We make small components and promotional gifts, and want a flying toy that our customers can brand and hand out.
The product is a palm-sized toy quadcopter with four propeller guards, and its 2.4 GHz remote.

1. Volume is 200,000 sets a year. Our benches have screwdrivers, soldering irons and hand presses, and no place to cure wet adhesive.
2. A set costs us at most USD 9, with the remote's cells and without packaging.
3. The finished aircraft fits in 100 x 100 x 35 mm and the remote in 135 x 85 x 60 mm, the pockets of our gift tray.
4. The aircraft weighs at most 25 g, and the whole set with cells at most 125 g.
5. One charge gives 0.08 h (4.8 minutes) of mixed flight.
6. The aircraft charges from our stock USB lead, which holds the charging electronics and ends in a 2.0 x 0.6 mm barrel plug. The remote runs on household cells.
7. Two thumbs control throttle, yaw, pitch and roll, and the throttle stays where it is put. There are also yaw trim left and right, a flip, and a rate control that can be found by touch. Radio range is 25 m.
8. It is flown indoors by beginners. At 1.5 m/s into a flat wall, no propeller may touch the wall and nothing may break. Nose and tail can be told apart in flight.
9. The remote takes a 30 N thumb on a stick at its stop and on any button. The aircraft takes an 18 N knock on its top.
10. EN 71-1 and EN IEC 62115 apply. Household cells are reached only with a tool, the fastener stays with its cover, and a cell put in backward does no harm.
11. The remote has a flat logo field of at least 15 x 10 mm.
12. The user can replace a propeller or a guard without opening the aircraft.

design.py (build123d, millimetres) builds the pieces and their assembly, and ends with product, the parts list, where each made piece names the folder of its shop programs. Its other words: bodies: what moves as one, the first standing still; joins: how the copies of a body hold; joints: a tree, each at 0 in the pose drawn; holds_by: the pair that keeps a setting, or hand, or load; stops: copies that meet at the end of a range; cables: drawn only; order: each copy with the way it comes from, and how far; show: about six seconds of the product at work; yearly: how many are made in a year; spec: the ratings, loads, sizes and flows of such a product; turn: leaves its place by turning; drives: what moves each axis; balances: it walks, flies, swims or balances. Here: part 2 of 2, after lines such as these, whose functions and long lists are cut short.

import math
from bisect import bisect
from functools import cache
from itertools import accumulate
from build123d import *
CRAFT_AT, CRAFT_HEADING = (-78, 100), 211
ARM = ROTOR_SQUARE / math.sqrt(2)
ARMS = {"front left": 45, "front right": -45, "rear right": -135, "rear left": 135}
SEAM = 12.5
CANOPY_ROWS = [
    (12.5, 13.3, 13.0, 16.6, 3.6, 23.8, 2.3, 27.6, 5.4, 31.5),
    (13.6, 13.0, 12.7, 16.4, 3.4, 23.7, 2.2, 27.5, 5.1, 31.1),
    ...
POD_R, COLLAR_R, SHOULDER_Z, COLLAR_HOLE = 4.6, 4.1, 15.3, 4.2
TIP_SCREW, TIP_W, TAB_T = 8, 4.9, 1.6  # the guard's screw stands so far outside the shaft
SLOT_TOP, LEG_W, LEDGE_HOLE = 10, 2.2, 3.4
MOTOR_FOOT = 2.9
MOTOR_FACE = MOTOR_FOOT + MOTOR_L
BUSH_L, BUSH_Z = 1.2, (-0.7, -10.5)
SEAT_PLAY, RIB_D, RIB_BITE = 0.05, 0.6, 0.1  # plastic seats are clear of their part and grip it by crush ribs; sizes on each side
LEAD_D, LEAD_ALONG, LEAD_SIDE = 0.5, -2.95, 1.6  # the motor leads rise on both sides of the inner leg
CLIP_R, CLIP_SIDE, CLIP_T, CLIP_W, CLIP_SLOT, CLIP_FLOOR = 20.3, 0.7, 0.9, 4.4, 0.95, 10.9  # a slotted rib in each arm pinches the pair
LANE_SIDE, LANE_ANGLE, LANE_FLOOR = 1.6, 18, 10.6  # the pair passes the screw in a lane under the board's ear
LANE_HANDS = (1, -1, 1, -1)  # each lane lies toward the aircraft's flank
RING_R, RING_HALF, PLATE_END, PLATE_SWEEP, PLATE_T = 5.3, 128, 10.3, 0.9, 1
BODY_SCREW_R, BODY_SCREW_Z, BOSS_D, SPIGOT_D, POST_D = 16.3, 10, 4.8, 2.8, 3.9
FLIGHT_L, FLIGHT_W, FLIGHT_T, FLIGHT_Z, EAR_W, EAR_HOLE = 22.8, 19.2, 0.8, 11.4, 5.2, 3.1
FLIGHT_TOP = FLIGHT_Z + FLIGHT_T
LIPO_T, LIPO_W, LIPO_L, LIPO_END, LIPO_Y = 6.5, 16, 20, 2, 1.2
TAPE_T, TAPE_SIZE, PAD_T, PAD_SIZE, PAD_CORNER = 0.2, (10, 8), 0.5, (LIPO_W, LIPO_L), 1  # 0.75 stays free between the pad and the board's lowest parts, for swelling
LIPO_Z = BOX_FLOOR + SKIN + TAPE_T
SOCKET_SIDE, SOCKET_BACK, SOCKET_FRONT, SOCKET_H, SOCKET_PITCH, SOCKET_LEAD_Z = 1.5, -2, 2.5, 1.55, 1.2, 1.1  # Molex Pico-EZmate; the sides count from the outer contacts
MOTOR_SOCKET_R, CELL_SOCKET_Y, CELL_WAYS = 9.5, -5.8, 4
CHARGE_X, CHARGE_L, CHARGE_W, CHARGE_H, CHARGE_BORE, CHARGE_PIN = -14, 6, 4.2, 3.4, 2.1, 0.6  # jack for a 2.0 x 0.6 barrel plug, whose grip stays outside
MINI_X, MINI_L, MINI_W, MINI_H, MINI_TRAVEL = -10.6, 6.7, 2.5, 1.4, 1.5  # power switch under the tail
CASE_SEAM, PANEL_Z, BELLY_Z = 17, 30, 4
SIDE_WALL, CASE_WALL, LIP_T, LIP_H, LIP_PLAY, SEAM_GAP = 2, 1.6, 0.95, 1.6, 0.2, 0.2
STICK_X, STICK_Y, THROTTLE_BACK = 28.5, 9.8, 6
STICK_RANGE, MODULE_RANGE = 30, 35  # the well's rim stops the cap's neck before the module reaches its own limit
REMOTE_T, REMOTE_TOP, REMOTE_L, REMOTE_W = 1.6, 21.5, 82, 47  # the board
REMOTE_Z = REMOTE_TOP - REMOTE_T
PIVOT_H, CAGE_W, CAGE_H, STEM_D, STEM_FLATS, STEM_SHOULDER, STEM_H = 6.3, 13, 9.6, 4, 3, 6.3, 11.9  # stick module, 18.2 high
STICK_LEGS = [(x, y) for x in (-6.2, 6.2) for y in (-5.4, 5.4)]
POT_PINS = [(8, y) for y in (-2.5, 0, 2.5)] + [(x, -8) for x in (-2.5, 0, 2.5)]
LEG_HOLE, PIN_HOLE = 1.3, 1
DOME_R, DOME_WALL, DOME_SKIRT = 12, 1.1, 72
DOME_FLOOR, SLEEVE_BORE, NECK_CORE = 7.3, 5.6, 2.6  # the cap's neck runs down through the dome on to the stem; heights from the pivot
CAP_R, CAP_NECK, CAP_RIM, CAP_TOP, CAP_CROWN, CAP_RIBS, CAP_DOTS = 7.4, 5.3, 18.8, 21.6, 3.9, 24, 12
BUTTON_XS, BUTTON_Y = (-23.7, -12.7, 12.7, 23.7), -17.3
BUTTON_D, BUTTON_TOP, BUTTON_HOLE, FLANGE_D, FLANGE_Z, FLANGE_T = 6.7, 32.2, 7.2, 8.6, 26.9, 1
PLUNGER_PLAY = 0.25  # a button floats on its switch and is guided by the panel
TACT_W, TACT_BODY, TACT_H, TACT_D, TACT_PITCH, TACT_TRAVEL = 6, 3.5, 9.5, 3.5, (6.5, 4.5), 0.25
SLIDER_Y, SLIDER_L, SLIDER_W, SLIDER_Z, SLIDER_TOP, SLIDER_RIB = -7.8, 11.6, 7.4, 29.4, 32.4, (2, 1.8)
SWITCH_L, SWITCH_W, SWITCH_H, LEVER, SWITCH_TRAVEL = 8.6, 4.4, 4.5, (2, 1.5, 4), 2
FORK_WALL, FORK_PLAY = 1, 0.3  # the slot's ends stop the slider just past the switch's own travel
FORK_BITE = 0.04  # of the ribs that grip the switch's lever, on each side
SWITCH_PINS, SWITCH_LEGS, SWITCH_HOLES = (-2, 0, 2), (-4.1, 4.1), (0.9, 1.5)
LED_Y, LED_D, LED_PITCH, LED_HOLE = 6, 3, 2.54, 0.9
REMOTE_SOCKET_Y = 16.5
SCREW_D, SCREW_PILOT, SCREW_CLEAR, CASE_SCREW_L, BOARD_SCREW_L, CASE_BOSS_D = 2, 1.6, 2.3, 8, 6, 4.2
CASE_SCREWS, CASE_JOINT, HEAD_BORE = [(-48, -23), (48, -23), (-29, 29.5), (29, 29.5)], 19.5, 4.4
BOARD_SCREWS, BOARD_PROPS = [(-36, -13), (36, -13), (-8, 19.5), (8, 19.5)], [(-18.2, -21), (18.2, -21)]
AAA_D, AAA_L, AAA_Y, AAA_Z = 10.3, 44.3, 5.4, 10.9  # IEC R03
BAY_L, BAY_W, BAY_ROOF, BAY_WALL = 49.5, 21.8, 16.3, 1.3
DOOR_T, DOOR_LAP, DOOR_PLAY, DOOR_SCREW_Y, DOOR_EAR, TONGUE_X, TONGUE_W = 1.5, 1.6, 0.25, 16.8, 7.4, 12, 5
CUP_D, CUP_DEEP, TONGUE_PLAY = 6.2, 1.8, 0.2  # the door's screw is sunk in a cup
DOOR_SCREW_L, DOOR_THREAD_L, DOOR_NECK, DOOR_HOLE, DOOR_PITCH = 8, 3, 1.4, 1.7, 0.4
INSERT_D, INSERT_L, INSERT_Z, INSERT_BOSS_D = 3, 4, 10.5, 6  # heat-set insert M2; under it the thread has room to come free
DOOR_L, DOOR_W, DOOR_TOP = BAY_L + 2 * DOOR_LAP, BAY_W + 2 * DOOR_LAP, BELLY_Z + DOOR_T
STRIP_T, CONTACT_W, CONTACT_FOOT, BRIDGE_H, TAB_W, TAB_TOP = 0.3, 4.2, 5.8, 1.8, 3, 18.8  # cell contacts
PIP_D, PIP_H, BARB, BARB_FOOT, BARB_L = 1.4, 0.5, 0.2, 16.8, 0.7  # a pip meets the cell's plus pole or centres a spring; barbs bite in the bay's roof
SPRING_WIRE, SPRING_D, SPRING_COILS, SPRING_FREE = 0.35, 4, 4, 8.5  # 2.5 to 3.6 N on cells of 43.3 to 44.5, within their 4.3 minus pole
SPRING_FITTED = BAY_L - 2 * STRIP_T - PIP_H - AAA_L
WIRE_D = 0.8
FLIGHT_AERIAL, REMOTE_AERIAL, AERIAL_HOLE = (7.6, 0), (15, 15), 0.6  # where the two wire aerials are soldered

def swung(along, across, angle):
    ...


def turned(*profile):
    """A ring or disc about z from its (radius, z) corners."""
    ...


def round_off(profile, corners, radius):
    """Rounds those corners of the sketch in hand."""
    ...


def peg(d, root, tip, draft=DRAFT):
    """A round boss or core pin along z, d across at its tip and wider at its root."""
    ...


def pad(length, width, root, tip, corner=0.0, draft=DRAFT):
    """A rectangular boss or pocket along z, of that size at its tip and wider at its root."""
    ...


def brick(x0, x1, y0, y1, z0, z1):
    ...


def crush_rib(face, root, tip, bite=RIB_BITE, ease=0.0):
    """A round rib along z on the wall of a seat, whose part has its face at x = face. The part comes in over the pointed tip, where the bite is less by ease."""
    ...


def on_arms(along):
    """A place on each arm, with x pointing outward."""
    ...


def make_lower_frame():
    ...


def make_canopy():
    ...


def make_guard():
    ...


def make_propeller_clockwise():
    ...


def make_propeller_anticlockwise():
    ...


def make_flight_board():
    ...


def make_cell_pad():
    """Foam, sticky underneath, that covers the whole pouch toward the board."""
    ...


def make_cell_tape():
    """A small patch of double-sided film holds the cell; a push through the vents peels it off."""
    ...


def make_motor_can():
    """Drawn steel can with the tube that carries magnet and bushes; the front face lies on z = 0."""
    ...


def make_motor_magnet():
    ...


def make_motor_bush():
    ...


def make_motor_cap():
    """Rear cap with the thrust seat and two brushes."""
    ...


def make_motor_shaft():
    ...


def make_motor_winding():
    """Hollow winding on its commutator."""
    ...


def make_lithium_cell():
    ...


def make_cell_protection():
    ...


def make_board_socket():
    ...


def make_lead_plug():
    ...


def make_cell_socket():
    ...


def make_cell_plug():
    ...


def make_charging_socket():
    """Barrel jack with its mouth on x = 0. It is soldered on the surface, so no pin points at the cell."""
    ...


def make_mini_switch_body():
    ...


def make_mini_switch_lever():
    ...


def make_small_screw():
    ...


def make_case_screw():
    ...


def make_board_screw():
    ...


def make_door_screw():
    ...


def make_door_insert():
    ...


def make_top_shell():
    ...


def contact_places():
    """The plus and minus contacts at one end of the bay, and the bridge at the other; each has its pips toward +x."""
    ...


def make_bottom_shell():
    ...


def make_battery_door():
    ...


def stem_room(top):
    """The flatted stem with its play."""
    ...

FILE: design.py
def make_stick_dome():
    """Spherical about the stick's pivot, which is its origin. The floor of its sleeve lies between the stem's shoulder and the cap's neck."""
    def on_sphere(radius, r):
        return r, math.sqrt(radius ** 2 - r ** 2)

    inner, bore, outer_rim = DOME_R - DOME_WALL, SLEEVE_BORE / 2, swung(DOME_R, 0, 90 - DOME_SKIRT)
    inner_rim, mouth, root = on_sphere(inner, outer_rim[1])[::-1], on_sphere(DOME_R, bore + 0.05), on_sphere(inner, bore + 1.05)
    with BuildPart() as dome:
        with BuildSketch(Plane.XZ) as profile:
            with BuildLine():
                Polyline(root, (bore + 0.95, DOME_FLOOR - 0.15), (bore, STEM_SHOULDER), (0, STEM_SHOULDER), (0, DOME_FLOOR), (bore, DOME_FLOOR), mouth)
                RadiusArc(mouth, outer_rim, DOME_R)
                Line(outer_rim, inner_rim)
                RadiusArc(inner_rim, root, -inner)
            make_face()
            round_off(profile, [root, (bore, DOME_FLOOR)], 0.25)
        revolve(axis=Axis.Z)
        add(stem_room(DOME_FLOOR + 1), mode=Mode.SUBTRACT)
    return dome.part


@cache
def make_stick_cap():
    neck, core, brim = CAP_NECK / 2, NECK_CORE / 2, CAP_RIM + 0.8
    hollow = [(CAP_CROWN - 0.3, CAP_TOP - 1.4), (neck + 0.12, CAP_TOP - 1.4)]
    with BuildPart() as cap:
        with BuildSketch(Plane.XZ) as profile:
            with BuildLine():
                Polyline((CAP_CROWN, CAP_TOP), (CAP_R - 0.05, brim), (CAP_R, CAP_RIM), (CAP_R - 1.2, CAP_RIM), *hollow, (neck, DOME_FLOOR + 0.2), (neck - 0.15, DOME_FLOOR), (core + 0.12, DOME_FLOOR),
                         (core, brim), (0, brim), (0, CAP_TOP - 0.45))
                RadiusArc((0, CAP_TOP - 0.45), (2.5, CAP_TOP), -7.2)
                Line((2.5, CAP_TOP), (CAP_CROWN, CAP_TOP))
            make_face()
            round_off(profile, [*hollow, (core, brim)], 0.4)
        revolve(axis=Axis.Z)
        add(stem_room(STEM_H + 0.2), mode=Mode.SUBTRACT)
        with Locations((-0.7, 0), (0.7, 0)):  # two ribs on each flat
            with PolarLocations(0, 2, 90):
                add(crush_rib(STEM_FLATS / 2, STEM_H + 0.2, DOME_FLOOR + 0.1))
        rib = Solid.extrude(Face(Wire.make_polygon([(r, -0.2, z) for r, z in ((CAP_CROWN + 0.1, CAP_TOP - 0.4), (CAP_R - 0.15, brim - 0.3), (CAP_R - 0.15, brim + 0.35), (CAP_CROWN + 0.3, CAP_TOP + 0.05))])), (0, 0.4, 0))
        with PolarLocations(0, CAP_RIBS, 7.5):
            add(rib)
        with Locations((0, 0, CAP_TOP - 0.1)):
            with PolarLocations(CAP_CROWN - 0.75, CAP_DOTS, 15):
                Sphere(0.5)
        with Locations((0, 0, CAP_TOP - 0.6)):
            Sphere(0.5)
    return cap.part


def button(dimple):
    bore, r = TACT_D / 2 + PLUNGER_PLAY, BUTTON_D / 2
    shoulder, socket, brow = (r + 0.04, FLANGE_Z + FLANGE_T), (bore, REMOTE_TOP + TACT_H), (r - 0.04, BUTTON_TOP)
    with BuildPart() as key:
        with BuildSketch(Plane.XZ) as profile:
            Polygon((bore + 0.3, FLANGE_Z), (FLANGE_D / 2, FLANGE_Z), (FLANGE_D / 2 - 0.05, FLANGE_Z + FLANGE_T), shoulder, brow, (0, BUTTON_TOP), (0, socket[1]), socket, (bore, FLANGE_Z + 0.4), align=None)
            round_off(profile, [shoulder, socket], 0.3)
            round_off(profile, [brow], 0.6)
        revolve(axis=Axis.Z)
        if dimple:
            with Locations((0, 0, BUTTON_TOP + 5.7)):
                Sphere(6, mode=Mode.SUBTRACT)
    return key.part


def make_button():
    return button(False)


def make_rate_button():
    return button(True)


def make_slider():
    foot, lever_top, (rib_w, rib_h) = REMOTE_TOP + SWITCH_H + 0.7, REMOTE_TOP + SWITCH_H + LEVER[2], SLIDER_RIB
    with BuildPart() as slider:
        add(pad(SLIDER_L - 0.2, SLIDER_W - 0.2, SLIDER_Z, SLIDER_TOP, draft=2))
        fillet(slider.edges().group_by(Axis.Z)[-1], 0.5)
        with Locations((0, 0, SLIDER_TOP)):
            with Locations(*[(side * x, 0) for x in (1.3, 2.6) for side in (-1, 1)]):
                Box(0.6, SLIDER_W + 1, 1.2, mode=Mode.SUBTRACT)
        with BuildPart() as rib:
            add(pad(rib_w - 0.2, SLIDER_W - 0.8, SLIDER_TOP - 1, SLIDER_TOP + rib_h, draft=3))
            fillet(rib.edges().group_by(Axis.Z)[-1], 0.5)
        with Locations((-3.4, 0), (3.4, 0)):  # cored from below
            add(pad(2.4, SLIDER_W - 2.4, SLIDER_Z - 1, SLIDER_TOP - 1.6, 0.4), mode=Mode.SUBTRACT)
        add(pad(LEVER[0] + 2 * FORK_WALL, LEVER[1] + 2 * FORK_WALL, SLIDER_Z, foot, draft=0.6))
        add(pad(LEVER[0] + 2 * SEAT_PLAY, LEVER[1] + 2 * SEAT_PLAY, foot - 1, lever_top, draft=0), mode=Mode.SUBTRACT)
        with Locations((-0.5, 0), (0.5, 0)):  # two ribs on each side of the lever
            with PolarLocations(0, 2, 90):
                add(crush_rib(LEVER[1] / 2, lever_top, foot + 0.1, FORK_BITE))
    return slider.part


def remote_outline():
    with BuildSketch() as outline:
        RectangleRounded(REMOTE_L, REMOTE_W, 3)
    return outline.sketch


def make_remote_board():
    sticks = [(-STICK_X, STICK_Y), (STICK_X, STICK_Y)]
    with BuildPart() as board:
        extrude(remote_outline(), amount=REMOTE_T, dir=(0, 0, 1))
        with Locations(*BOARD_SCREWS):
            Hole(SCREW_CLEAR / 2)
        with Locations(*sticks):
            with Locations(*STICK_LEGS):
                Hole(LEG_HOLE / 2)
            with Locations(*POT_PINS):
                Hole(PIN_HOLE / 2)
        with Locations(*[(x, BUTTON_Y) for x in BUTTON_XS]):
            with GridLocations(*TACT_PITCH, 2, 2):
                Hole(PIN_HOLE / 2)
        for xs, d in zip((SWITCH_PINS, SWITCH_LEGS), SWITCH_HOLES):
            with Locations(*[(x, SLIDER_Y) for x in xs]):
                Hole(d / 2)
        with Locations((-LED_PITCH / 2, LED_Y), (LED_PITCH / 2, LED_Y)):
            Hole(LED_HOLE / 2)
        with Locations(REMOTE_AERIAL):
            Hole(AERIAL_HOLE / 2)
    return board.part


def contact_outline(pips):
    """The corners of a contact's blank, as (across, height): for each pip a leg that ends in a tab with two barbs. A bar joins two legs under the ribs."""
    half, tab = CONTACT_W / 2, TAB_W / 2
    edge = [(half, BAY_ROOF), (tab, BAY_ROOF), (tab, BARB_FOOT), (tab + BARB, BARB_FOOT), (tab, BARB_FOOT + BARB_L), (tab, TAB_TOP - 0.5), (tab - 0.5, TAB_TOP)]
    leg = [(half, CONTACT_FOOT + BRIDGE_H), *edge, *[(-y, z) for y, z in edge[::-1]], (-half, CONTACT_FOOT + BRIDGE_H)]
    legs = [(pip + y, z) for pip in sorted(pips, reverse=True) for y, z in leg]
    return [(max(pips) + half, CONTACT_FOOT), *legs[1:-1], (min(pips) - half, CONTACT_FOOT)]


def contact(pips):
    """A plate with a pip embossed for each cell. Its back lies on x = 0."""
    with BuildPart() as plate:
        with BuildSketch(Plane.YZ) as blank:
            Polygon(*contact_outline(pips), align=None)
            fillet([v for v in blank.vertices() if v.Y < AAA_Z], 0.5)
        extrude(amount=STRIP_T)
        for back, mode in ((STRIP_T, Mode.ADD), (0, Mode.SUBTRACT)):
            with Locations(*[Plane.YZ.offset(back).location * Pos(y, AAA_Z) for y in pips]):
                Cone(PIP_D / 2 + PIP_H, PIP_D / 2, PIP_H, align=(Align.CENTER, Align.CENTER, Align.MIN), mode=mode)
    return plate.part


def make_cell_spring():
    with BuildPart() as spring:
        with BuildSketch():
            Circle(SPRING_D / 2)
            Circle(SPRING_D / 2 - SPRING_WIRE, mode=Mode.SUBTRACT)
        extrude(amount=SPRING_FITTED)
    return spring.part


def make_end_contact():
    return contact((0,))


def make_bridge_contact():
    return contact((-AAA_Y, AAA_Y))


# ---------------------------------------------------------------- remote, bought pieces
def make_stick_cage():
    """Steel cage with a potentiometer on two sides; it stands on z = 0. Both kinds of module have this outside."""
    half, tilt = CAGE_W / 2, math.radians(MODULE_RANGE)
    opening = (CAGE_H - PIVOT_H) * math.tan(tilt) + STEM_D / 2 / math.cos(tilt)
    with BuildPart() as cage:
        add(brick(-half, half, -half, half, 0, CAGE_H))
        add(brick(0.6 - half, half - 0.6, 0.6 - half, half - 0.6, 1.5, CAGE_H - 0.4), mode=Mode.SUBTRACT)
        add(brick(-opening, opening, -opening, opening, 2, CAGE_H), mode=Mode.SUBTRACT)
        add(brick(half, half + 2.6, -4.5, 4.5, 0, CAGE_H - 0.4))
        add(brick(-4.5, 4.5, -half - 2.6, -half, 0, CAGE_H - 0.4))
        with Locations((0, 0, PIVOT_H)):
            Cylinder(1.25, CAGE_W + 0.2, rotation=(0, 90, 0), mode=Mode.SUBTRACT)
        with Locations(*STICK_LEGS):
            add(brick(-0.2, 0.2, -0.5, 0.5, -2.6, 0))
        with Locations(*POT_PINS):
            add(brick(-0.3, 0.3, -0.3, 0.3, -2.6, 0))
    return cage.part


def make_stick_yoke():
    with BuildPart() as yoke:
        Box(CAGE_W - 1.3, STEM_D + 2.1, 2.8)
        Cylinder(1.2, CAGE_W, rotation=(0, 90, 0))
        Box(7.4, STEM_D + 0.1, 3, mode=Mode.SUBTRACT)
        Cylinder(0.85, STEM_D + 3, rotation=(90, 0, 0), mode=Mode.SUBTRACT)
    return yoke.part


def make_stick_stem():
    with BuildPart() as stem:
        add(turned((0, -2), (STEM_D / 2, -2), (STEM_D / 2, STEM_H - 0.4), (STEM_D / 2 - 0.4, STEM_H), (0, STEM_H)))
        for side in (-1, 1):
            add(Pos(0, side * (STEM_FLATS / 2 + 1), 0) * brick(-3, 3, -1, 1, STEM_SHOULDER, STEM_H), mode=Mode.SUBTRACT)
        Cylinder(0.8, STEM_D + 2, rotation=(90, 0, 0))
    return stem.part


def make_tact_body():
    with BuildPart() as body:
        add(brick(-TACT_W / 2, TACT_W / 2, -TACT_W / 2, TACT_W / 2, 0, TACT_BODY))
        add(peg(TACT_D + 0.1, TACT_BODY - 0.8 - TACT_TRAVEL, TACT_BODY, 0), mode=Mode.SUBTRACT)
        with GridLocations(*TACT_PITCH, 2, 2):
            add(brick(-0.3, 0.3, -0.35, 0.35, -3.2, 1.3))
    return body.part


def make_tact_plunger():
    with BuildPart() as plunger:
        add(peg(TACT_D, TACT_BODY - 0.8, TACT_H, 0))
        chamfer(plunger.edges().group_by(Axis.Z)[-1], 0.3)
    return plunger.part


def make_switch_body():
    with BuildPart() as body:
        add(brick(-SWITCH_L / 2, SWITCH_L / 2, -SWITCH_W / 2, SWITCH_W / 2, 0, SWITCH_H))
        with Locations((0, 0, SWITCH_H)):
            Box(LEVER[0] + SWITCH_TRAVEL, LEVER[1] + 0.1, 2, mode=Mode.SUBTRACT)
        with Locations(*[(x, 0, -1.2) for x in SWITCH_PINS]):
            Box(0.6, 0.4, 4)
        with Locations(*[(x, 0, -1) for x in SWITCH_LEGS]):
            Box(0.3, 1.1, 4)
    return body.part


def make_switch_lever():
    with BuildPart() as lever:
        with Locations((-SWITCH_TRAVEL / 2, 0)):
            add(brick(-LEVER[0] / 2, LEVER[0] / 2, -LEVER[1] / 2, LEVER[1] / 2, SWITCH_H - 0.95, SWITCH_H + LEVER[2]))
    return lever.part


def make_indicator():
    """3 mm lamp on a spacer; it stands on z = 0."""
    top = PANEL_Z - REMOTE_TOP + 0.2
    with BuildPart() as lamp:
        add(turned((0, 0), (1.9, 0), (1.9, top - 4.2), (LED_D / 2, top - 4.2), (LED_D / 2, top), (0, top)))
        fillet(lamp.edges().group_by(Axis.Z)[-1], LED_D / 2 - 0.1)
        with Locations((-LED_PITCH / 2, 0), (LED_PITCH / 2, 0)):
            add(brick(-0.25, 0.25, -0.25, 0.25, -2.8, 0))
    return lamp.part


def make_aaa_cell():
    r = AAA_D / 2
    with BuildPart() as cell:
        add(turned((0, 0), (r - 0.4, 0), (r, 0.5), (r, AAA_L - 1.7), (r - 0.4, AAA_L - 1.2), (1.85, AAA_L - 1.2), (1.85, AAA_L), (0, AAA_L)))
    return cell.part


# ---------------------------------------------------------------- places
CRAFT = Pos(*CRAFT_AT, 0) * Rot(0, 0, CRAFT_HEADING)
PODS = [CRAFT * place for place in on_arms(ARM)]
MOTORS = [pod * Pos(0, 0, MOTOR_FACE) for pod in PODS]
PROPS = [pod * Rot(0, 0, 90) for pod in PODS]
FLIGHT_SOCKETS = [place * Pos(0, 0, FLIGHT_TOP) for place in on_arms(MOTOR_SOCKET_R)]
CELL_SOCKET = CRAFT * Pos(0, CELL_SOCKET_Y, FLIGHT_TOP) * Rot(0, 0, -90)
LIPO_AT = CRAFT * Pos(0, LIPO_Y, LIPO_Z)
REMOTE_SOCKET = Pos(0, REMOTE_SOCKET_Y, REMOTE_Z) * Rot(0, 0, 90) * Rot(180, 0, 0)
SOCKETS = [CRAFT * place for place in FLIGHT_SOCKETS] + [REMOTE_SOCKET]
CAGES = [Pos(side * STICK_X, STICK_Y, REMOTE_TOP) for side in (-1, 1)]
STICKS = [cage * Pos(0, 0, PIVOT_H) * Rot(back, 0, 0) for cage, back in zip(CAGES, (THROTTLE_BACK, 0))]
KEYS = [Pos(x, BUTTON_Y, 0) for x in BUTTON_XS]
SLIDER_OFF = Pos(-SWITCH_TRAVEL / 2, SLIDER_Y, 0)
SPRINGS = [Pos(side * (BAY_L / 2 - STRIP_T), side * AAA_Y, AAA_Z) * Rot(0, -side * 90, 0) for side in (1, -1)]
FROM_BELOW = Rot(180, 0, 0)

if __name__ == "__main__":
    guard, small_screw, case_screw, board_screw = make_guard(), make_small_screw(), make_case_screw(), make_board_screw()
    can, magnet, bush, cap, shaft, winding = make_motor_can(), make_motor_magnet(), make_motor_bush(), make_motor_cap(), make_motor_shaft(), make_motor_winding()
    socket, plug, end_contact, spring, aaa, key = make_board_socket(), make_lead_plug(), make_end_contact(), make_cell_spring(), make_aaa_cell(), make_button()
    cage, yoke, stem, dome, tact, plunger = make_stick_cage(), make_stick_yoke(), make_stick_stem(), make_stick_dome(), make_tact_body(), make_tact_plunger()
    assembly = Compound(children=[
        CRAFT * make_lower_frame(),  # Lower frame-1
        CRAFT * make_canopy(),  # Canopy-1
        *[pod * guard for pod in PODS],  # Guard
        PROPS[0] * make_propeller_clockwise(),  # Black propeller clockwise-1
        PROPS[1] * make_propeller_anticlockwise(),  # Black propeller anticlockwise-1
        PROPS[2] * make_propeller_clockwise(),  # Red propeller clockwise-1
        PROPS[3] * make_propeller_anticlockwise(),  # Red propeller anticlockwise-1
        *[motor * can for motor in MOTORS],  # Motor can
        *[motor * magnet for motor in MOTORS],  # Motor magnet
        *[motor * Pos(0, 0, z) * bush for motor in MOTORS for z in BUSH_Z],  # Motor bush
        *[motor * cap for motor in MOTORS],  # Motor cap
        *[motor * shaft for motor in MOTORS],  # Motor shaft
        *[motor * winding for motor in MOTORS],  # Motor winding
        *[pod * Pos(TIP_SCREW, 0, SHOULDER_Z + PLATE_T) * small_screw for pod in PODS],  # Small screw
        *[CRAFT * place * Pos(0, 0, BODY_SCREW_Z) * FROM_BELOW * small_screw for place in on_arms(BODY_SCREW_R)],  # Small screw
        CRAFT * Pos(0, 0, LIPO_Z - TAPE_T) * make_cell_tape(),  # Cell tape-1
        LIPO_AT * make_lithium_cell(),  # Lithium cell-1
        LIPO_AT * make_cell_protection(),  # Cell protection-1
        LIPO_AT * Pos(0, 0, LIPO_T) * make_cell_pad(),  # Cell pad-1
        CRAFT * Pos(0, 0, FLIGHT_Z) * make_flight_board(),  # Flight board-1
        *[place * socket for place in SOCKETS],  # Board socket
        *[place * plug for place in SOCKETS],  # Lead plug
        CELL_SOCKET * make_cell_socket(),  # Cell socket-1
        CELL_SOCKET * make_cell_plug(),  # Cell plug-1
        CRAFT * Pos(CHARGE_X, 0, FLIGHT_TOP) * make_charging_socket(),  # Charging socket-1
        CRAFT * Pos(MINI_X, 0, FLIGHT_Z) * make_mini_switch_body(),  # Aircraft switch body-1
        CRAFT * Pos(MINI_X, -MINI_TRAVEL / 2, FLIGHT_Z) * make_mini_switch_lever(),  # Aircraft switch lever-1
        Location() * make_top_shell(),  # Top shell-1
        Location() * make_bottom_shell(),  # Bottom shell-1
        Location() * make_battery_door(),  # Battery door-1
        Pos(0, 0, REMOTE_Z) * make_remote_board(),  # Remote board-1
        CAGES[0] * cage,  # Throttle cage-1
        STICKS[0] * yoke,  # Throttle yoke-1
        STICKS[0] * stem,  # Throttle stem-1
        CAGES[1] * cage,  # Stick cage-1
        STICKS[1] * yoke,  # Stick yoke-1
        STICKS[1] * stem,  # Stick stem-1
        *[place * dome for place in STICKS],  # Stick dome
        *[place * make_stick_cap() for place in STICKS],  # Stick cap
        *[place * Pos(0, 0, REMOTE_TOP) * tact for place in KEYS],  # Tactile switch body
        *[place * Pos(0, 0, REMOTE_TOP) * plunger for place in KEYS],  # Tactile switch plunger
        *[place * key for place in KEYS[:3]],  # Button
        KEYS[3] * make_rate_button(),  # Rate button-1
        Pos(0, SLIDER_Y, REMOTE_TOP) * make_switch_body(),  # Slide switch body-1
        Pos(0, SLIDER_Y, REMOTE_TOP) * make_switch_lever(),  # Slide switch lever-1
        SLIDER_OFF * make_slider(),  # Slider-1
        Pos(0, LED_Y, REMOTE_TOP) * make_indicator(),  # Indicator-1
        *[place * end_contact for place in contact_places()[:2]],  # End contact
        contact_places()[2] * make_bridge_contact(),  # Bridge contact-1
        *[place * spring for place in SPRINGS],  # Cell spring
        *[place * Pos(0, 0, SPRING_FITTED) * aaa for place in SPRINGS],  # AAA cell
        *[Pos(x, y, CASE_JOINT - CASE_WALL) * FROM_BELOW * case_screw for x, y in CASE_SCREWS],  # Case screw
        *[Pos(x, y, REMOTE_Z) * FROM_BELOW * board_screw for x, y in BOARD_SCREWS],  # Board screw
        Pos(0, DOOR_SCREW_Y, BELLY_Z + CUP_DEEP) * FROM_BELOW * make_door_screw(),  # Door screw-1
        Pos(0, DOOR_SCREW_Y, INSERT_Z + INSERT_L) * make_door_insert(),  # Door insert-1
    ])


# ---------------------------------------------------------------- product
FIXED = "frame and case"


def made(folder, material, finish, **more):
    return {"folder": folder, "material": material, "finish": finish, **more}


def bought(name, material, finish, grams):
    return {"bought": name, "material": material, "finish": finish, "grams": grams}


def copies(name, count, first=1):
    return [f"{name}-{k}" for k in range(first, first + count)]


def spot(place, x, y, z):
    return [round(v, 3) for v in (place * Pos(x, y, z)).position]


def way(place, x, y, z):
    return [round(v, 4) for v in ((place * Pos(x, y, z)).position - place.position).normalized()]


def lead(d, finish, place, path):
    """A wire through (point, direction) pairs, given in the coordinates of a place."""
    return {"d": d, "finish": finish, "through": [[FIXED, spot(place, *point), way(place, *heading)] for point, heading in path]}


def motor_lead(arm, hand, side, finish):
    """From the rear cap, up beside the inner leg, through the arm's clip, under the board's ear and round its edge to the plug."""
    up, down, inward = (0, 0, 1), (0, 0, -1), (-1, 0, 0)
    pair = hand * side * LEAD_D / 2  # more than 0 for the lead that runs nearer the wall
    lane_x, lane_y = swung(0, LANE_SIDE + LEAD_D + 0.1 + pair, -LANE_ANGLE)
    (clip_x, clip_y), aslant = swung(0, pair, -LANE_ANGLE), swung(-1, 0, -hand * LANE_ANGLE)
    return lead(LEAD_D, finish, arm, [
        ((ARM + 0.1, side * 0.6, MOTOR_FOOT), down), ((ARM - 1.43, side * 1.08, MOTOR_FOOT - 1.6), (-3, side, 0)), ((ARM + LEAD_ALONG, side * LEAD_SIDE, MOTOR_FOOT), up),
        ((ARM + LEAD_ALONG, side * LEAD_SIDE, SLOT_TOP + 1.2), up), ((ARM - 4.5, side * 1.1 + hand * 0.15, SEAM - 0.2), (-1, hand * 0.15 - side * 0.3, 0)),
        ((CLIP_R + clip_x, hand * (CLIP_SIDE + clip_y), CLIP_FLOOR + 0.5), (*aslant, -0.25)),
        ((BODY_SCREW_R + lane_x, hand * lane_y, LANE_FLOOR + 0.35), (*aslant, 0)), ((BODY_SCREW_R - 1.4, hand * (2.9 + pair), LANE_FLOOR + 0.4), (-1, hand * 0.5, 0.15)),
        ((13.4 - pair, hand * (3.6 + pair), FLIGHT_TOP), (-0.3, 0, 1)), ((13.3 - pair, hand * (2 + pair), FLIGHT_TOP + 1.4), (0, -hand, 0)),
        ((MOTOR_SOCKET_R + SOCKET_FRONT, side * SOCKET_PITCH / 2, FLIGHT_TOP + SOCKET_LEAD_Z), inward)])


def cell_lead(side, outer, finish):
    """From the protection board, in a bow past the flight board's edge, with slack to lift the plug out. Each pole has an inner (0) and an outer (1) lead."""
    y = LIPO_Y - LIPO_L / 2 - LIPO_END + 0.6
    return lead(WIRE_D, finish, CRAFT, [
        ((side * (5.2 + 1.3 * outer), y, LIPO_Z + LIPO_T - 0.6), (side * 0.4, -0.4, 1)), ((side * (4 + 1.2 * outer), y - 1.5 + 0.3 * outer, FLIGHT_TOP - 0.2 + 0.2 * outer), (-side, 0, 0.8)),
        ((side * (0.5 + outer) * SOCKET_PITCH, CELL_SOCKET_Y - SOCKET_FRONT, FLIGHT_TOP + SOCKET_LEAD_Z), (0, 1, 0))])


def bay_lead(side, finish):
    """From a contact's tab round the end of the bay, inside the stick's prop, to the plug under the remote's board."""
    x, z, far = -BAY_L / 2, TAB_TOP - 0.6, (1 - side) / 2
    return lead(WIRE_D, finish, Location(), [
        ((x, side * AAA_Y, z), (-1, 0.3, 0)), ((x - 2.2, side * AAA_Y + 1.5, z - 0.2), (-0.7, 1, -0.3)), ((x - 2.8 - 1.3 * far, side * AAA_Y + 6, 15.5), (0, 1, -0.5)), ((x - 2 - 1.3 * far, 18, 13), (0.4, 1, 0)),
        ((-8, 26 + 2 * far, 14), (1, 0, 0.2)), ((-side * SOCKET_PITCH / 2, REMOTE_SOCKET_Y + SOCKET_FRONT, REMOTE_Z - SOCKET_LEAD_Z), (0, -1, 0))])


def flight_aerial():
    """A quarter wave of wire, 30 mm, curled under the crown."""
    curl = [((*swung(5, 0, angle), 15.6), (*swung(0, 1, angle), 0)) for angle in (50, 120, 190, 260, 320)]
    return lead(LEAD_D, "white pvc", CRAFT, [((*FLIGHT_AERIAL, FLIGHT_TOP), (0, 0, 1)), *curl])


def remote_aerial():
    x, y = REMOTE_AERIAL
    return lead(LEAD_D, "white pvc", Location(), [((x, y, REMOTE_TOP), (0, 0, 1)), ((x - 3.5, y, REMOTE_TOP + 4), (-1, 0, 0)), ((x - 28, y, REMOTE_TOP + 4), (-1, 0, 0))])


MOTOR = "coreless motor 6 x 15, shaft 0.8, 3.7 V, 0.8 A, 16000 rpm per volt, 1 ohm"
LIPO = "lithium polymer pouch cell 651620, 3.7 V, 120 mAh, 30 C steady and 60 C in bursts, with 10 A protection board"
THROTTLE = "throttle stick module, two 10k potentiometers, friction pad on the throttle axis, centring spring on the yaw axis only, flatted 4 mm stem"
STICK = "thumb stick module, two 10k potentiometers, centring spring, flatted 4 mm stem"
TACT = "tactile switch 6 x 6 x 9.5, through-hole, 1.6 N"
SLIDE = "slide switch SPDT, 8.6 x 4.4, 2 mm travel, lever 4"
MINI = "slide switch SPDT, 6.7 x 2.5, 1.5 mm travel, side lever, surface mount, 0.3 A"
BLACK, RED, WHITE, GREY = "#0c0c0e plastic", "#dc2328 plastic", "#f4f4f2 plastic", "#48494c plastic"
PROP_COPIES = ["Black propeller clockwise-1", "Black propeller anticlockwise-1", "Red propeller clockwise-1", "Red propeller anticlockwise-1"]

KEY_COPIES, KEY_NAMES = [*copies("Button", 3), "Rate button-1"], ["left trim", "right trim", "flip", "rate"]
STICK_AXES, MODULES = [("throttle", "yaw", THROTTLE_BACK), ("pitch", "roll", 0)], ["Throttle", "Stick"]
LEAD_COLOURS = [("red pvc", "blue pvc"), ("white pvc", "black pvc")]
UP, DOWN = [0, 0, 1], [0, 0, -1]
DOOR_SWING = 15

product = {
    "name": "Mini quadcopter toy with remote",
    "yearly": 200000,
    "balances": True,
    "pieces": {
        "Lower frame": made("lower_frame", "ABS", WHITE),
        "Canopy": made("canopy", "ABS", BLACK),
        "Guard": made("guard", "PA6", BLACK),
        "Black propeller clockwise": made("propeller_clockwise", "PA6", "#26262a plastic"),
        "Black propeller anticlockwise": made("propeller_anticlockwise", "PA6", "#26262a plastic"),
        "Red propeller clockwise": made("propeller_clockwise", "PA6", RED),
        "Red propeller anticlockwise": made("propeller_anticlockwise", "PA6", RED),
        "Flight board": made("flight_board", "FR4", "green"),
        "Cell pad": made("cell_pad", "foam", "black foam"),
        "Cell tape": made("cell_tape", "PET", "clear"),
        "Motor can": bought(MOTOR, "steel, nickel plated", "nickel", 0.55),
        "Motor magnet": bought(MOTOR, "neodymium magnet", "steel", 0.75),
        "Motor bush": bought(MOTOR, "sintered bronze", "bronze", 0.006),
        "Motor cap": bought(MOTOR, "PA6 with precious-metal brushes", "#d2c81e plastic", 0.05),
        "Motor shaft": bought(MOTOR, "stainless steel", "steel", 0.07),
        "Motor winding": bought(MOTOR, "copper", "copper", 0.26),
        "Small screw": {"bought": "TAPPING 1.4x5", "finish": "nickel"},
        "Lithium cell": bought(LIPO, "foil pouch, lithium polymer", "silver foil", 3.3),
        "Cell protection": bought(LIPO, "circuit board under polyimide tape", "yellow tape", 0.35),
        "Board socket": bought("wire-to-board socket, 2 ways, 1.2 mm pitch, 3 A, surface mount", "LCP", "black plastic", 0.03),
        "Lead plug": bought("wire-to-board plug, 2 ways, 1.2 mm pitch, 3 A, keyed", "PBT", "white plastic", 0.02),
        "Cell socket": bought("high-current wire-to-board socket, 4 ways, 1.2 mm pitch, 8 A on two contacts a pole, surface mount", "LCP", "black plastic", 0.05),
        "Cell plug": bought("high-current wire-to-board plug, 4 ways, 1.2 mm pitch, 8 A on two contacts a pole, keyed", "PBT", "white plastic", 0.04),
        "Charging socket": bought("charging jack for a 2.0 x 0.6 barrel plug, surface mount, 1 A, 5000 matings", "PA6", "black plastic", 0.14),
        "Aircraft switch body": bought(MINI, "steel", "nickel", 0.06),
        "Aircraft switch lever": bought(MINI, "PA6", "black plastic", 0.005),
        "Top shell": made("top_shell", "ABS", WHITE),
        "Bottom shell": made("bottom_shell", "ABS", WHITE),
        "Battery door": made("battery_door", "ABS", WHITE),
        "Remote board": made("remote_board", "FR4", "green"),
        "Stick dome": made("stick_dome", "ABS", "#1c1c1e plastic"),
        "Stick cap": made("stick_cap", "PA6", GREY),
        "Button": made("button", "ABS", GREY),
        "Rate button": made("rate_button", "ABS", GREY),
        "Slider": made("slider", "ABS", GREY),
        "End contact": made("end_contact", "brass C260", "nickel"),
        "Bridge contact": made("bridge_contact", "brass C260", "nickel"),
        "Cell spring": made("cell_spring", "spring steel", "nickel"),
        "Throttle cage": bought(THROTTLE, "steel", "zinc steel", 3.5),
        "Throttle yoke": bought(THROTTLE, "acetal (POM)", "white plastic", 0.2),
        "Throttle stem": bought(THROTTLE, "acetal (POM)", "black plastic", 0.3),
        "Stick cage": bought(STICK, "steel", "zinc steel", 3.5),
        "Stick yoke": bought(STICK, "acetal (POM)", "white plastic", 0.2),
        "Stick stem": bought(STICK, "acetal (POM)", "black plastic", 0.3),
        "Tactile switch body": bought(TACT, "PA6", "black plastic", 0.25),
        "Tactile switch plunger": bought(TACT, "acetal (POM)", "black plastic", 0.09),
        "Slide switch body": bought(SLIDE, "zinc steel", "zinc steel", 0.37),
        "Slide switch lever": bought(SLIDE, "acetal (POM)", "black plastic", 0.04),
        "Indicator": bought("red LED 3 mm on a spacer, water-clear lens, 2 V 20 mA", "epoxy", "#6a6058 plastic", 0.15),
        "AAA cell": {"bought": "CELL AAA"},
        "Case screw": {"bought": "TAPPING 2x8"},
        "Board screw": {"bought": "TAPPING 2x6"},
        "Door screw": {**bought("captive screw M2 x 8, pan head, cross recess, 3 of thread on a 1.4 neck", "steel", "zinc steel", 0.25),
                       "threads": [{"male": True, "d": SCREW_D, "pitch": DOOR_PITCH, "from": [0, 0, DOOR_THREAD_L - DOOR_SCREW_L], "to": [0, 0, -DOOR_SCREW_L]}]},
        "Door insert": {"bought": "INSERT M2x4"},
    },
    "bodies": {
        # Aircraft and remote are two things, linked only by radio; here their fixed pieces share one body
        FIXED: ["Lower frame-1"],
        **{f"{name} rotor": [f"Motor shaft-{k}", f"Motor winding-{k}", prop] for k, (name, prop) in enumerate(zip(ARMS, PROP_COPIES), 1)},
        "aircraft switch": ["Aircraft switch lever-1"],
        **{f"{first} yoke": [f"{module} yoke-1"] for module, (first, _, _) in zip(MODULES, STICK_AXES)},
        **{f"{first} stick": [f"{module} stem-1", f"Stick dome-{k}", f"Stick cap-{k}"] for k, (module, (first, _, _)) in enumerate(zip(MODULES, STICK_AXES), 1)},
        **{f"{name} button": [f"Tactile switch plunger-{k}", copy] for k, (name, copy) in enumerate(zip(KEY_NAMES, KEY_COPIES), 1)},
        "slider": ["Slide switch lever-1", "Slider-1"],
    },
    "joins": [
        # Cans, stems and the slider's lever are gripped by crush ribs, shafts by flats, contacts by barbs.
        *[[can, "Lower frame-1", "press"] for can in copies("Motor can", 4)],
        *[[prop, shaft, "press"] for prop, shaft in zip(PROP_COPIES, copies("Motor shaft", 4))],
        ["Cell tape-1", "Lower frame-1", "glue"], ["Cell tape-1", "Lithium cell-1", "glue"], ["Cell pad-1", "Lithium cell-1", "glue"],
        *[[part, "Flight board-1", "solder"] for part in (*copies("Board socket", 4), "Cell socket-1", "Charging socket-1", "Aircraft switch body-1")],
        # A plug is held by its socket's friction lock
        *[[plug, socket, "press"] for plug, socket in zip(copies("Lead plug", 5), copies("Board socket", 5))], ["Cell plug-1", "Cell socket-1", "press"],
        *[[part, "Remote board-1", "solder"] for part in ("Throttle cage-1", "Stick cage-1", *copies("Tactile switch body", 4), "Slide switch body-1", "Indicator-1", "Board socket-5")],
        *[[f"Stick cap-{k}", f"{module} stem-1", "press"] for k, module in enumerate(MODULES, 1)],
        *[[key, plunger, "rests"] for key, plunger in zip(KEY_COPIES, copies("Tactile switch plunger", 4))],
        ["Slider-1", "Slide switch lever-1", "press"],
        *[[strip, "Bottom shell-1", "press"] for strip in (*copies("End contact", 2), "Bridge contact-1", "Door insert-1")],
        ["Cell spring-1", "Bridge contact-1", "solder"], ["Cell spring-2", "End contact-2", "solder"],
    ],
    "joints": [
        # A rotor's axis points the way in which it turns forward: down for the clockwise ones.
        *[{"name": name, "type": "hinge", "on": FIXED, "moves": f"{name} rotor", "at": spot(motor, 0, 0, 0), "axis": axis} for name, motor, axis in zip(ARMS, MOTORS, (DOWN, UP, DOWN, UP))],
        {"name": "aircraft power", "type": "slide", "on": FIXED, "moves": "aircraft switch", "at": spot(CRAFT, MINI_X, 0, FLIGHT_Z - MINI_H / 2), "axis": way(CRAFT, 0, 1, 0), "range": [0, MINI_TRAVEL],
         "holds_by": ["Aircraft switch lever-1", "Aircraft switch body-1"]},
        # Only the throttle stays where it is put. Springs inside the bought units bring back the other stick axes and the buttons.
        *[joint for (first, second, back), stick in zip(STICK_AXES, STICKS) for joint in (
            {"name": first, "type": "hinge", "on": FIXED, "moves": f"{first} yoke", "at": spot(stick, 0, 0, 0), "axis": [-1, 0, 0], "range": [back - STICK_RANGE, back + STICK_RANGE],
             "holds_by": ["Throttle yoke-1", "Throttle cage-1"] if first == "throttle" else "hand"},
            {"name": second, "type": "hinge", "on": f"{first} yoke", "moves": f"{first} stick", "at": spot(stick, 0, 0, 0), "axis": way(stick, 0, 1, 0), "range": [-STICK_RANGE, STICK_RANGE], "holds_by": "hand"})],
        *[{"name": name, "type": "slide", "on": FIXED, "moves": f"{name} button", "at": spot(key, 0, 0, REMOTE_TOP + TACT_BODY), "axis": DOWN, "range": [0, TACT_TRAVEL], "holds_by": "hand"}
          for name, key in zip(KEY_NAMES, KEYS)],
        {"name": "remote power", "type": "slide", "on": FIXED, "moves": "slider", "at": spot(SLIDER_OFF, 0, 0, REMOTE_TOP + SWITCH_H), "axis": [1, 0, 0], "range": [0, SWITCH_TRAVEL],
         "holds_by": ["Slide switch lever-1", "Slide switch body-1"]},
    ],
    "stops": [{"joint": joint, "at": middle + end, "between": [f"Stick cap-{k}", "Top shell-1"]}
              for k, (first, second, back) in enumerate(STICK_AXES, 1) for joint, middle in ((first, back), (second, 0)) for end in (-STICK_RANGE, STICK_RANGE)],
    # Direct drive, 0.6 mN m for each ampere over the idle 0.08 A. Rated: 0.8 A, at which a motor runs 46,000 rpm on 3.7 V. Peak: 1.6 A, the controller's limit.
    # Under its propeller, on the sagging cell, it reaches about 39,000 rpm at 0.41 mN m: an estimated 43 g of thrust in all for 20 g of aircraft.
    "drives": [{"joint": name, "by": [f"Motor can-{k}", f"Motor shaft-{k}"], "rated": 0.00043, "peak": 0.0009, "speed": 46000 * 6, "brake": False} for k, name in enumerate(ARMS, 1)],
    # Aircraft rails:
    #   VBAT 3.7 V: 1.2 A in flight, 3.3 A at full throttle, 6.5 A at the peak of all four motors. The cell gives 3.6 A steadily and 7.2 A in bursts, through its
    #   protection board (which trips at 10 A, on a short only), two 0.8 mm leads a pole, socket J5 (8 A) and shunt R11 in the return.
    #   The charger, which sits in a USB lead that is left out, feeds it at jack J6. No motor or charging current passes the power switch.
    #   3.0 V, 40 mA, from regulator U4 behind the power switch: controller U1, inertial sensor U2, radio U3 with its wire aerial, lamps D5 and D6.
    #   Each motor (0.8 A, peak 1.6 A): low-side MOSFET Q1 to Q4 (5 A) with a flyback diode, socket J1 to J4 (3 A), two 0.5 mm leads. No brakes and no encoders.
    #   The controller reads the shunt at each motor's switching edge, and so knows each motor's current. It ramps the duty to keep that under 1.6 A.
    #   A rotor that draws over twice the current due to its duty for 0.2 s is jammed: all four stop until the throttle has been at zero.
    #   There is no stop button: the power switch drops the gates, and firmware also cuts the motors at zero throttle, on loss of the link and at 3.0 V.
    # Remote rail:
    #   3.2 down to 2.2 V, 30 mA and 70 mA in a beep, from two AAA cells through the springs and contacts, two 0.8 mm leads, socket J1, resettable fuse F1 and the
    #   slide switch: controller (good from 1.65 V), radio (from 2.2 V) with its wire aerial, sticks, buttons, lamp, buzzer. The lamp blinks under 2.3 V.
    #   A cell put in backward stands on the bay's ribs and makes no contact.
    "cables": [
        *[motor_lead(CRAFT * arm, hand, side, finish) for k, (arm, hand) in enumerate(zip(on_arms(0), LANE_HANDS)) for side, finish in zip((-1, 1), LEAD_COLOURS[k % 2])],
        *[cell_lead(side, outer, finish) for side, finish in ((-1, "red pvc"), (1, "black pvc")) for outer in (0, 1)],
        bay_lead(1, "red pvc"), bay_lead(-1, "black pvc"), flight_aerial(), remote_aerial(),
    ],
    "order": [
        {"put": ["Lower frame-1"]},
        {"put": ["Cell tape-1"], "from": UP, "travel": 15},
        {"put": ["Lithium cell-1", "Cell protection-1"], "from": UP, "travel": 15},
        {"put": ["Cell pad-1"], "from": UP, "travel": 15},
        # Each motor's leads are pressed into their clip and laid in their lane before the board covers them.
        *[{"put": [*(f"Motor {part}-{k}" for part in ("can", "magnet", "cap", "shaft", "winding")), *copies("Motor bush", 2, 2 * k - 1)], "from": UP, "travel": 15} for k in range(1, 5)],
        {"group": "flight electronics", "steps": [
            {"put": ["Flight board-1"]},
            {"put": [*copies("Board socket", 4), "Cell socket-1", "Charging socket-1"], "from": UP, "travel": 8},
            {"put": ["Aircraft switch body-1", "Aircraft switch lever-1"], "from": DOWN, "travel": 8}]},
        {"put": ["@flight electronics"], "from": UP, "travel": 20},
        {"put": [*copies("Lead plug", 4), "Cell plug-1"], "from": UP, "travel": 12},
        {"put": ["Canopy-1"], "from": UP, "travel": 15},
        {"put": copies("Small screw", 4, 5), "from": DOWN, "travel": 16},
        {"put": copies("Guard", 4), "from": UP, "travel": 12},
        {"put": copies("Small screw", 4), "from": UP, "travel": 20},
        {"put": PROP_COPIES, "from": UP, "travel": 12},
        {"group": "remote", "steps": [
            {"put": ["Bottom shell-1"]},
            {"put": ["Door insert-1"], "from": UP, "travel": 10},
            *[{"group": name, "steps": [{"put": [strip]}, {"put": [coil], "from": [side, 0, 0], "travel": 5}]}
              for name, strip, coil, side in (("bridge", "Bridge contact-1", "Cell spring-1", -1), ("minus contact", "End contact-2", "Cell spring-2", 1))],
            *[{"put": [part], "from": DOWN, "travel": 20} for part in ("@bridge", "@minus contact", "End contact-1")],
            {"group": "remote top", "steps": [
                {"put": ["Remote board-1"]},
                {"put": ["Board socket-5"], "from": DOWN, "travel": 8},
                *[{"put": [f"{module} {part}-1" for part in ("cage", "yoke", "stem")], "from": UP, "travel": 8} for module in MODULES],
                *[{"put": [f"Tactile switch body-{k}", f"Tactile switch plunger-{k}"], "from": UP, "travel": 8} for k in range(1, 5)],
                {"put": ["Slide switch body-1", "Slide switch lever-1"], "from": UP, "travel": 8},
                {"put": ["Indicator-1"], "from": UP, "travel": 8},
                *[{"put": [f"Stick dome-{k}"], "from": way(stick, 0, 0, 1), "travel": 12} for k, stick in enumerate(STICKS, 1)],
                {"put": KEY_COPIES, "from": UP, "travel": 10},
                {"put": ["Top shell-1"], "from": UP, "travel": 32},
                {"put": copies("Board screw", 4), "from": DOWN, "travel": 12},
                {"put": ["Lead plug-5"], "from": DOWN, "travel": 8}]},
            {"put": ["@remote top"], "from": UP, "travel": 15},
            {"put": copies("Case screw", 4), "from": DOWN, "travel": 28},
            *[{"put": [f"Stick cap-{k}"], "from": way(stick, 0, 0, 1), "travel": 12} for k, stick in enumerate(STICKS, 1)],
            {"put": ["Slider-1"], "from": UP, "travel": 10},
            {"put": copies("AAA cell", 2), "from": DOWN, "travel": 20},
            {"put": ["Battery door-1"], "turn": {"at": [0, DOOR_PLAY - DOOR_W / 2, BELLY_Z], "axis": [1, 0, 0], "angle": -DOOR_SWING}, "path": [[0, *swung(3, 0, -DOOR_SWING)], [0, 0, -12]]},
            {"put": ["Door screw-1"], "from": DOWN, "travel": 12}]},
        {"put": ["@remote"], "from": UP, "travel": 30},
    ],
    "show": [
        {"move": {"aircraft power": MINI_TRAVEL, "remote power": SWITCH_TRAVEL}, "seconds": 0.5},
        {"light": True, "seconds": 0.3},
        {"move": {"throttle": THROTTLE_BACK - STICK_RANGE}, "seconds": 0.4},
        {"move": {"throttle": THROTTLE_BACK + STICK_RANGE, **{name: 720 for name in ARMS}}, "seconds": 1.2, "steady": True},
        {"move": {"throttle": THROTTLE_BACK, "pitch": 20, **{name: 720 + turn for name, turn in zip(ARMS, (720, 720, 1080, 1080))}}, "seconds": 1, "steady": True},
        {"move": {"pitch": 0, "roll": 20, "flip": TACT_TRAVEL, **{name: 720 + turn for name, turn in zip(ARMS, (1800, 1440, 1800, 2160))}}, "seconds": 1, "steady": True},
        {"move": {"roll": 0, "flip": 0, "yaw": -20, **{name: 720 + turn for name, turn in zip(ARMS, (2880, 2160, 2880, 2880))}}, "seconds": 1, "steady": True},
        {"move": {"yaw": 0, "throttle": 0, **{name: 3960 for name in ARMS}}, "seconds": 0.8},
    ],
    # A hover takes about 1 A, and flight a fifth more; 85% of 120 mAh then lasts 5 minutes.
    "spec": {"grams": 111, "volts": 3.7, "watts": 4.5, "run_hours": 0.08, "loads": [
        {"on": "Stick cap-2", "newtons": 30, "way": [1, 0, 0], "at": spot(STICKS[1], 0, 0, CAP_TOP - 0.5)},  # a thumb against the stop
        {"on": "Button-2", "newtons": 30, "way": DOWN, "at": spot(KEYS[1], 0, 0, BUTTON_TOP)},
        {"on": "Canopy-1", "newtons": 18, "way": DOWN, "at": spot(CRAFT, 0, 0, CANOPY_ROWS[-1][0])}]},  # a knock
}
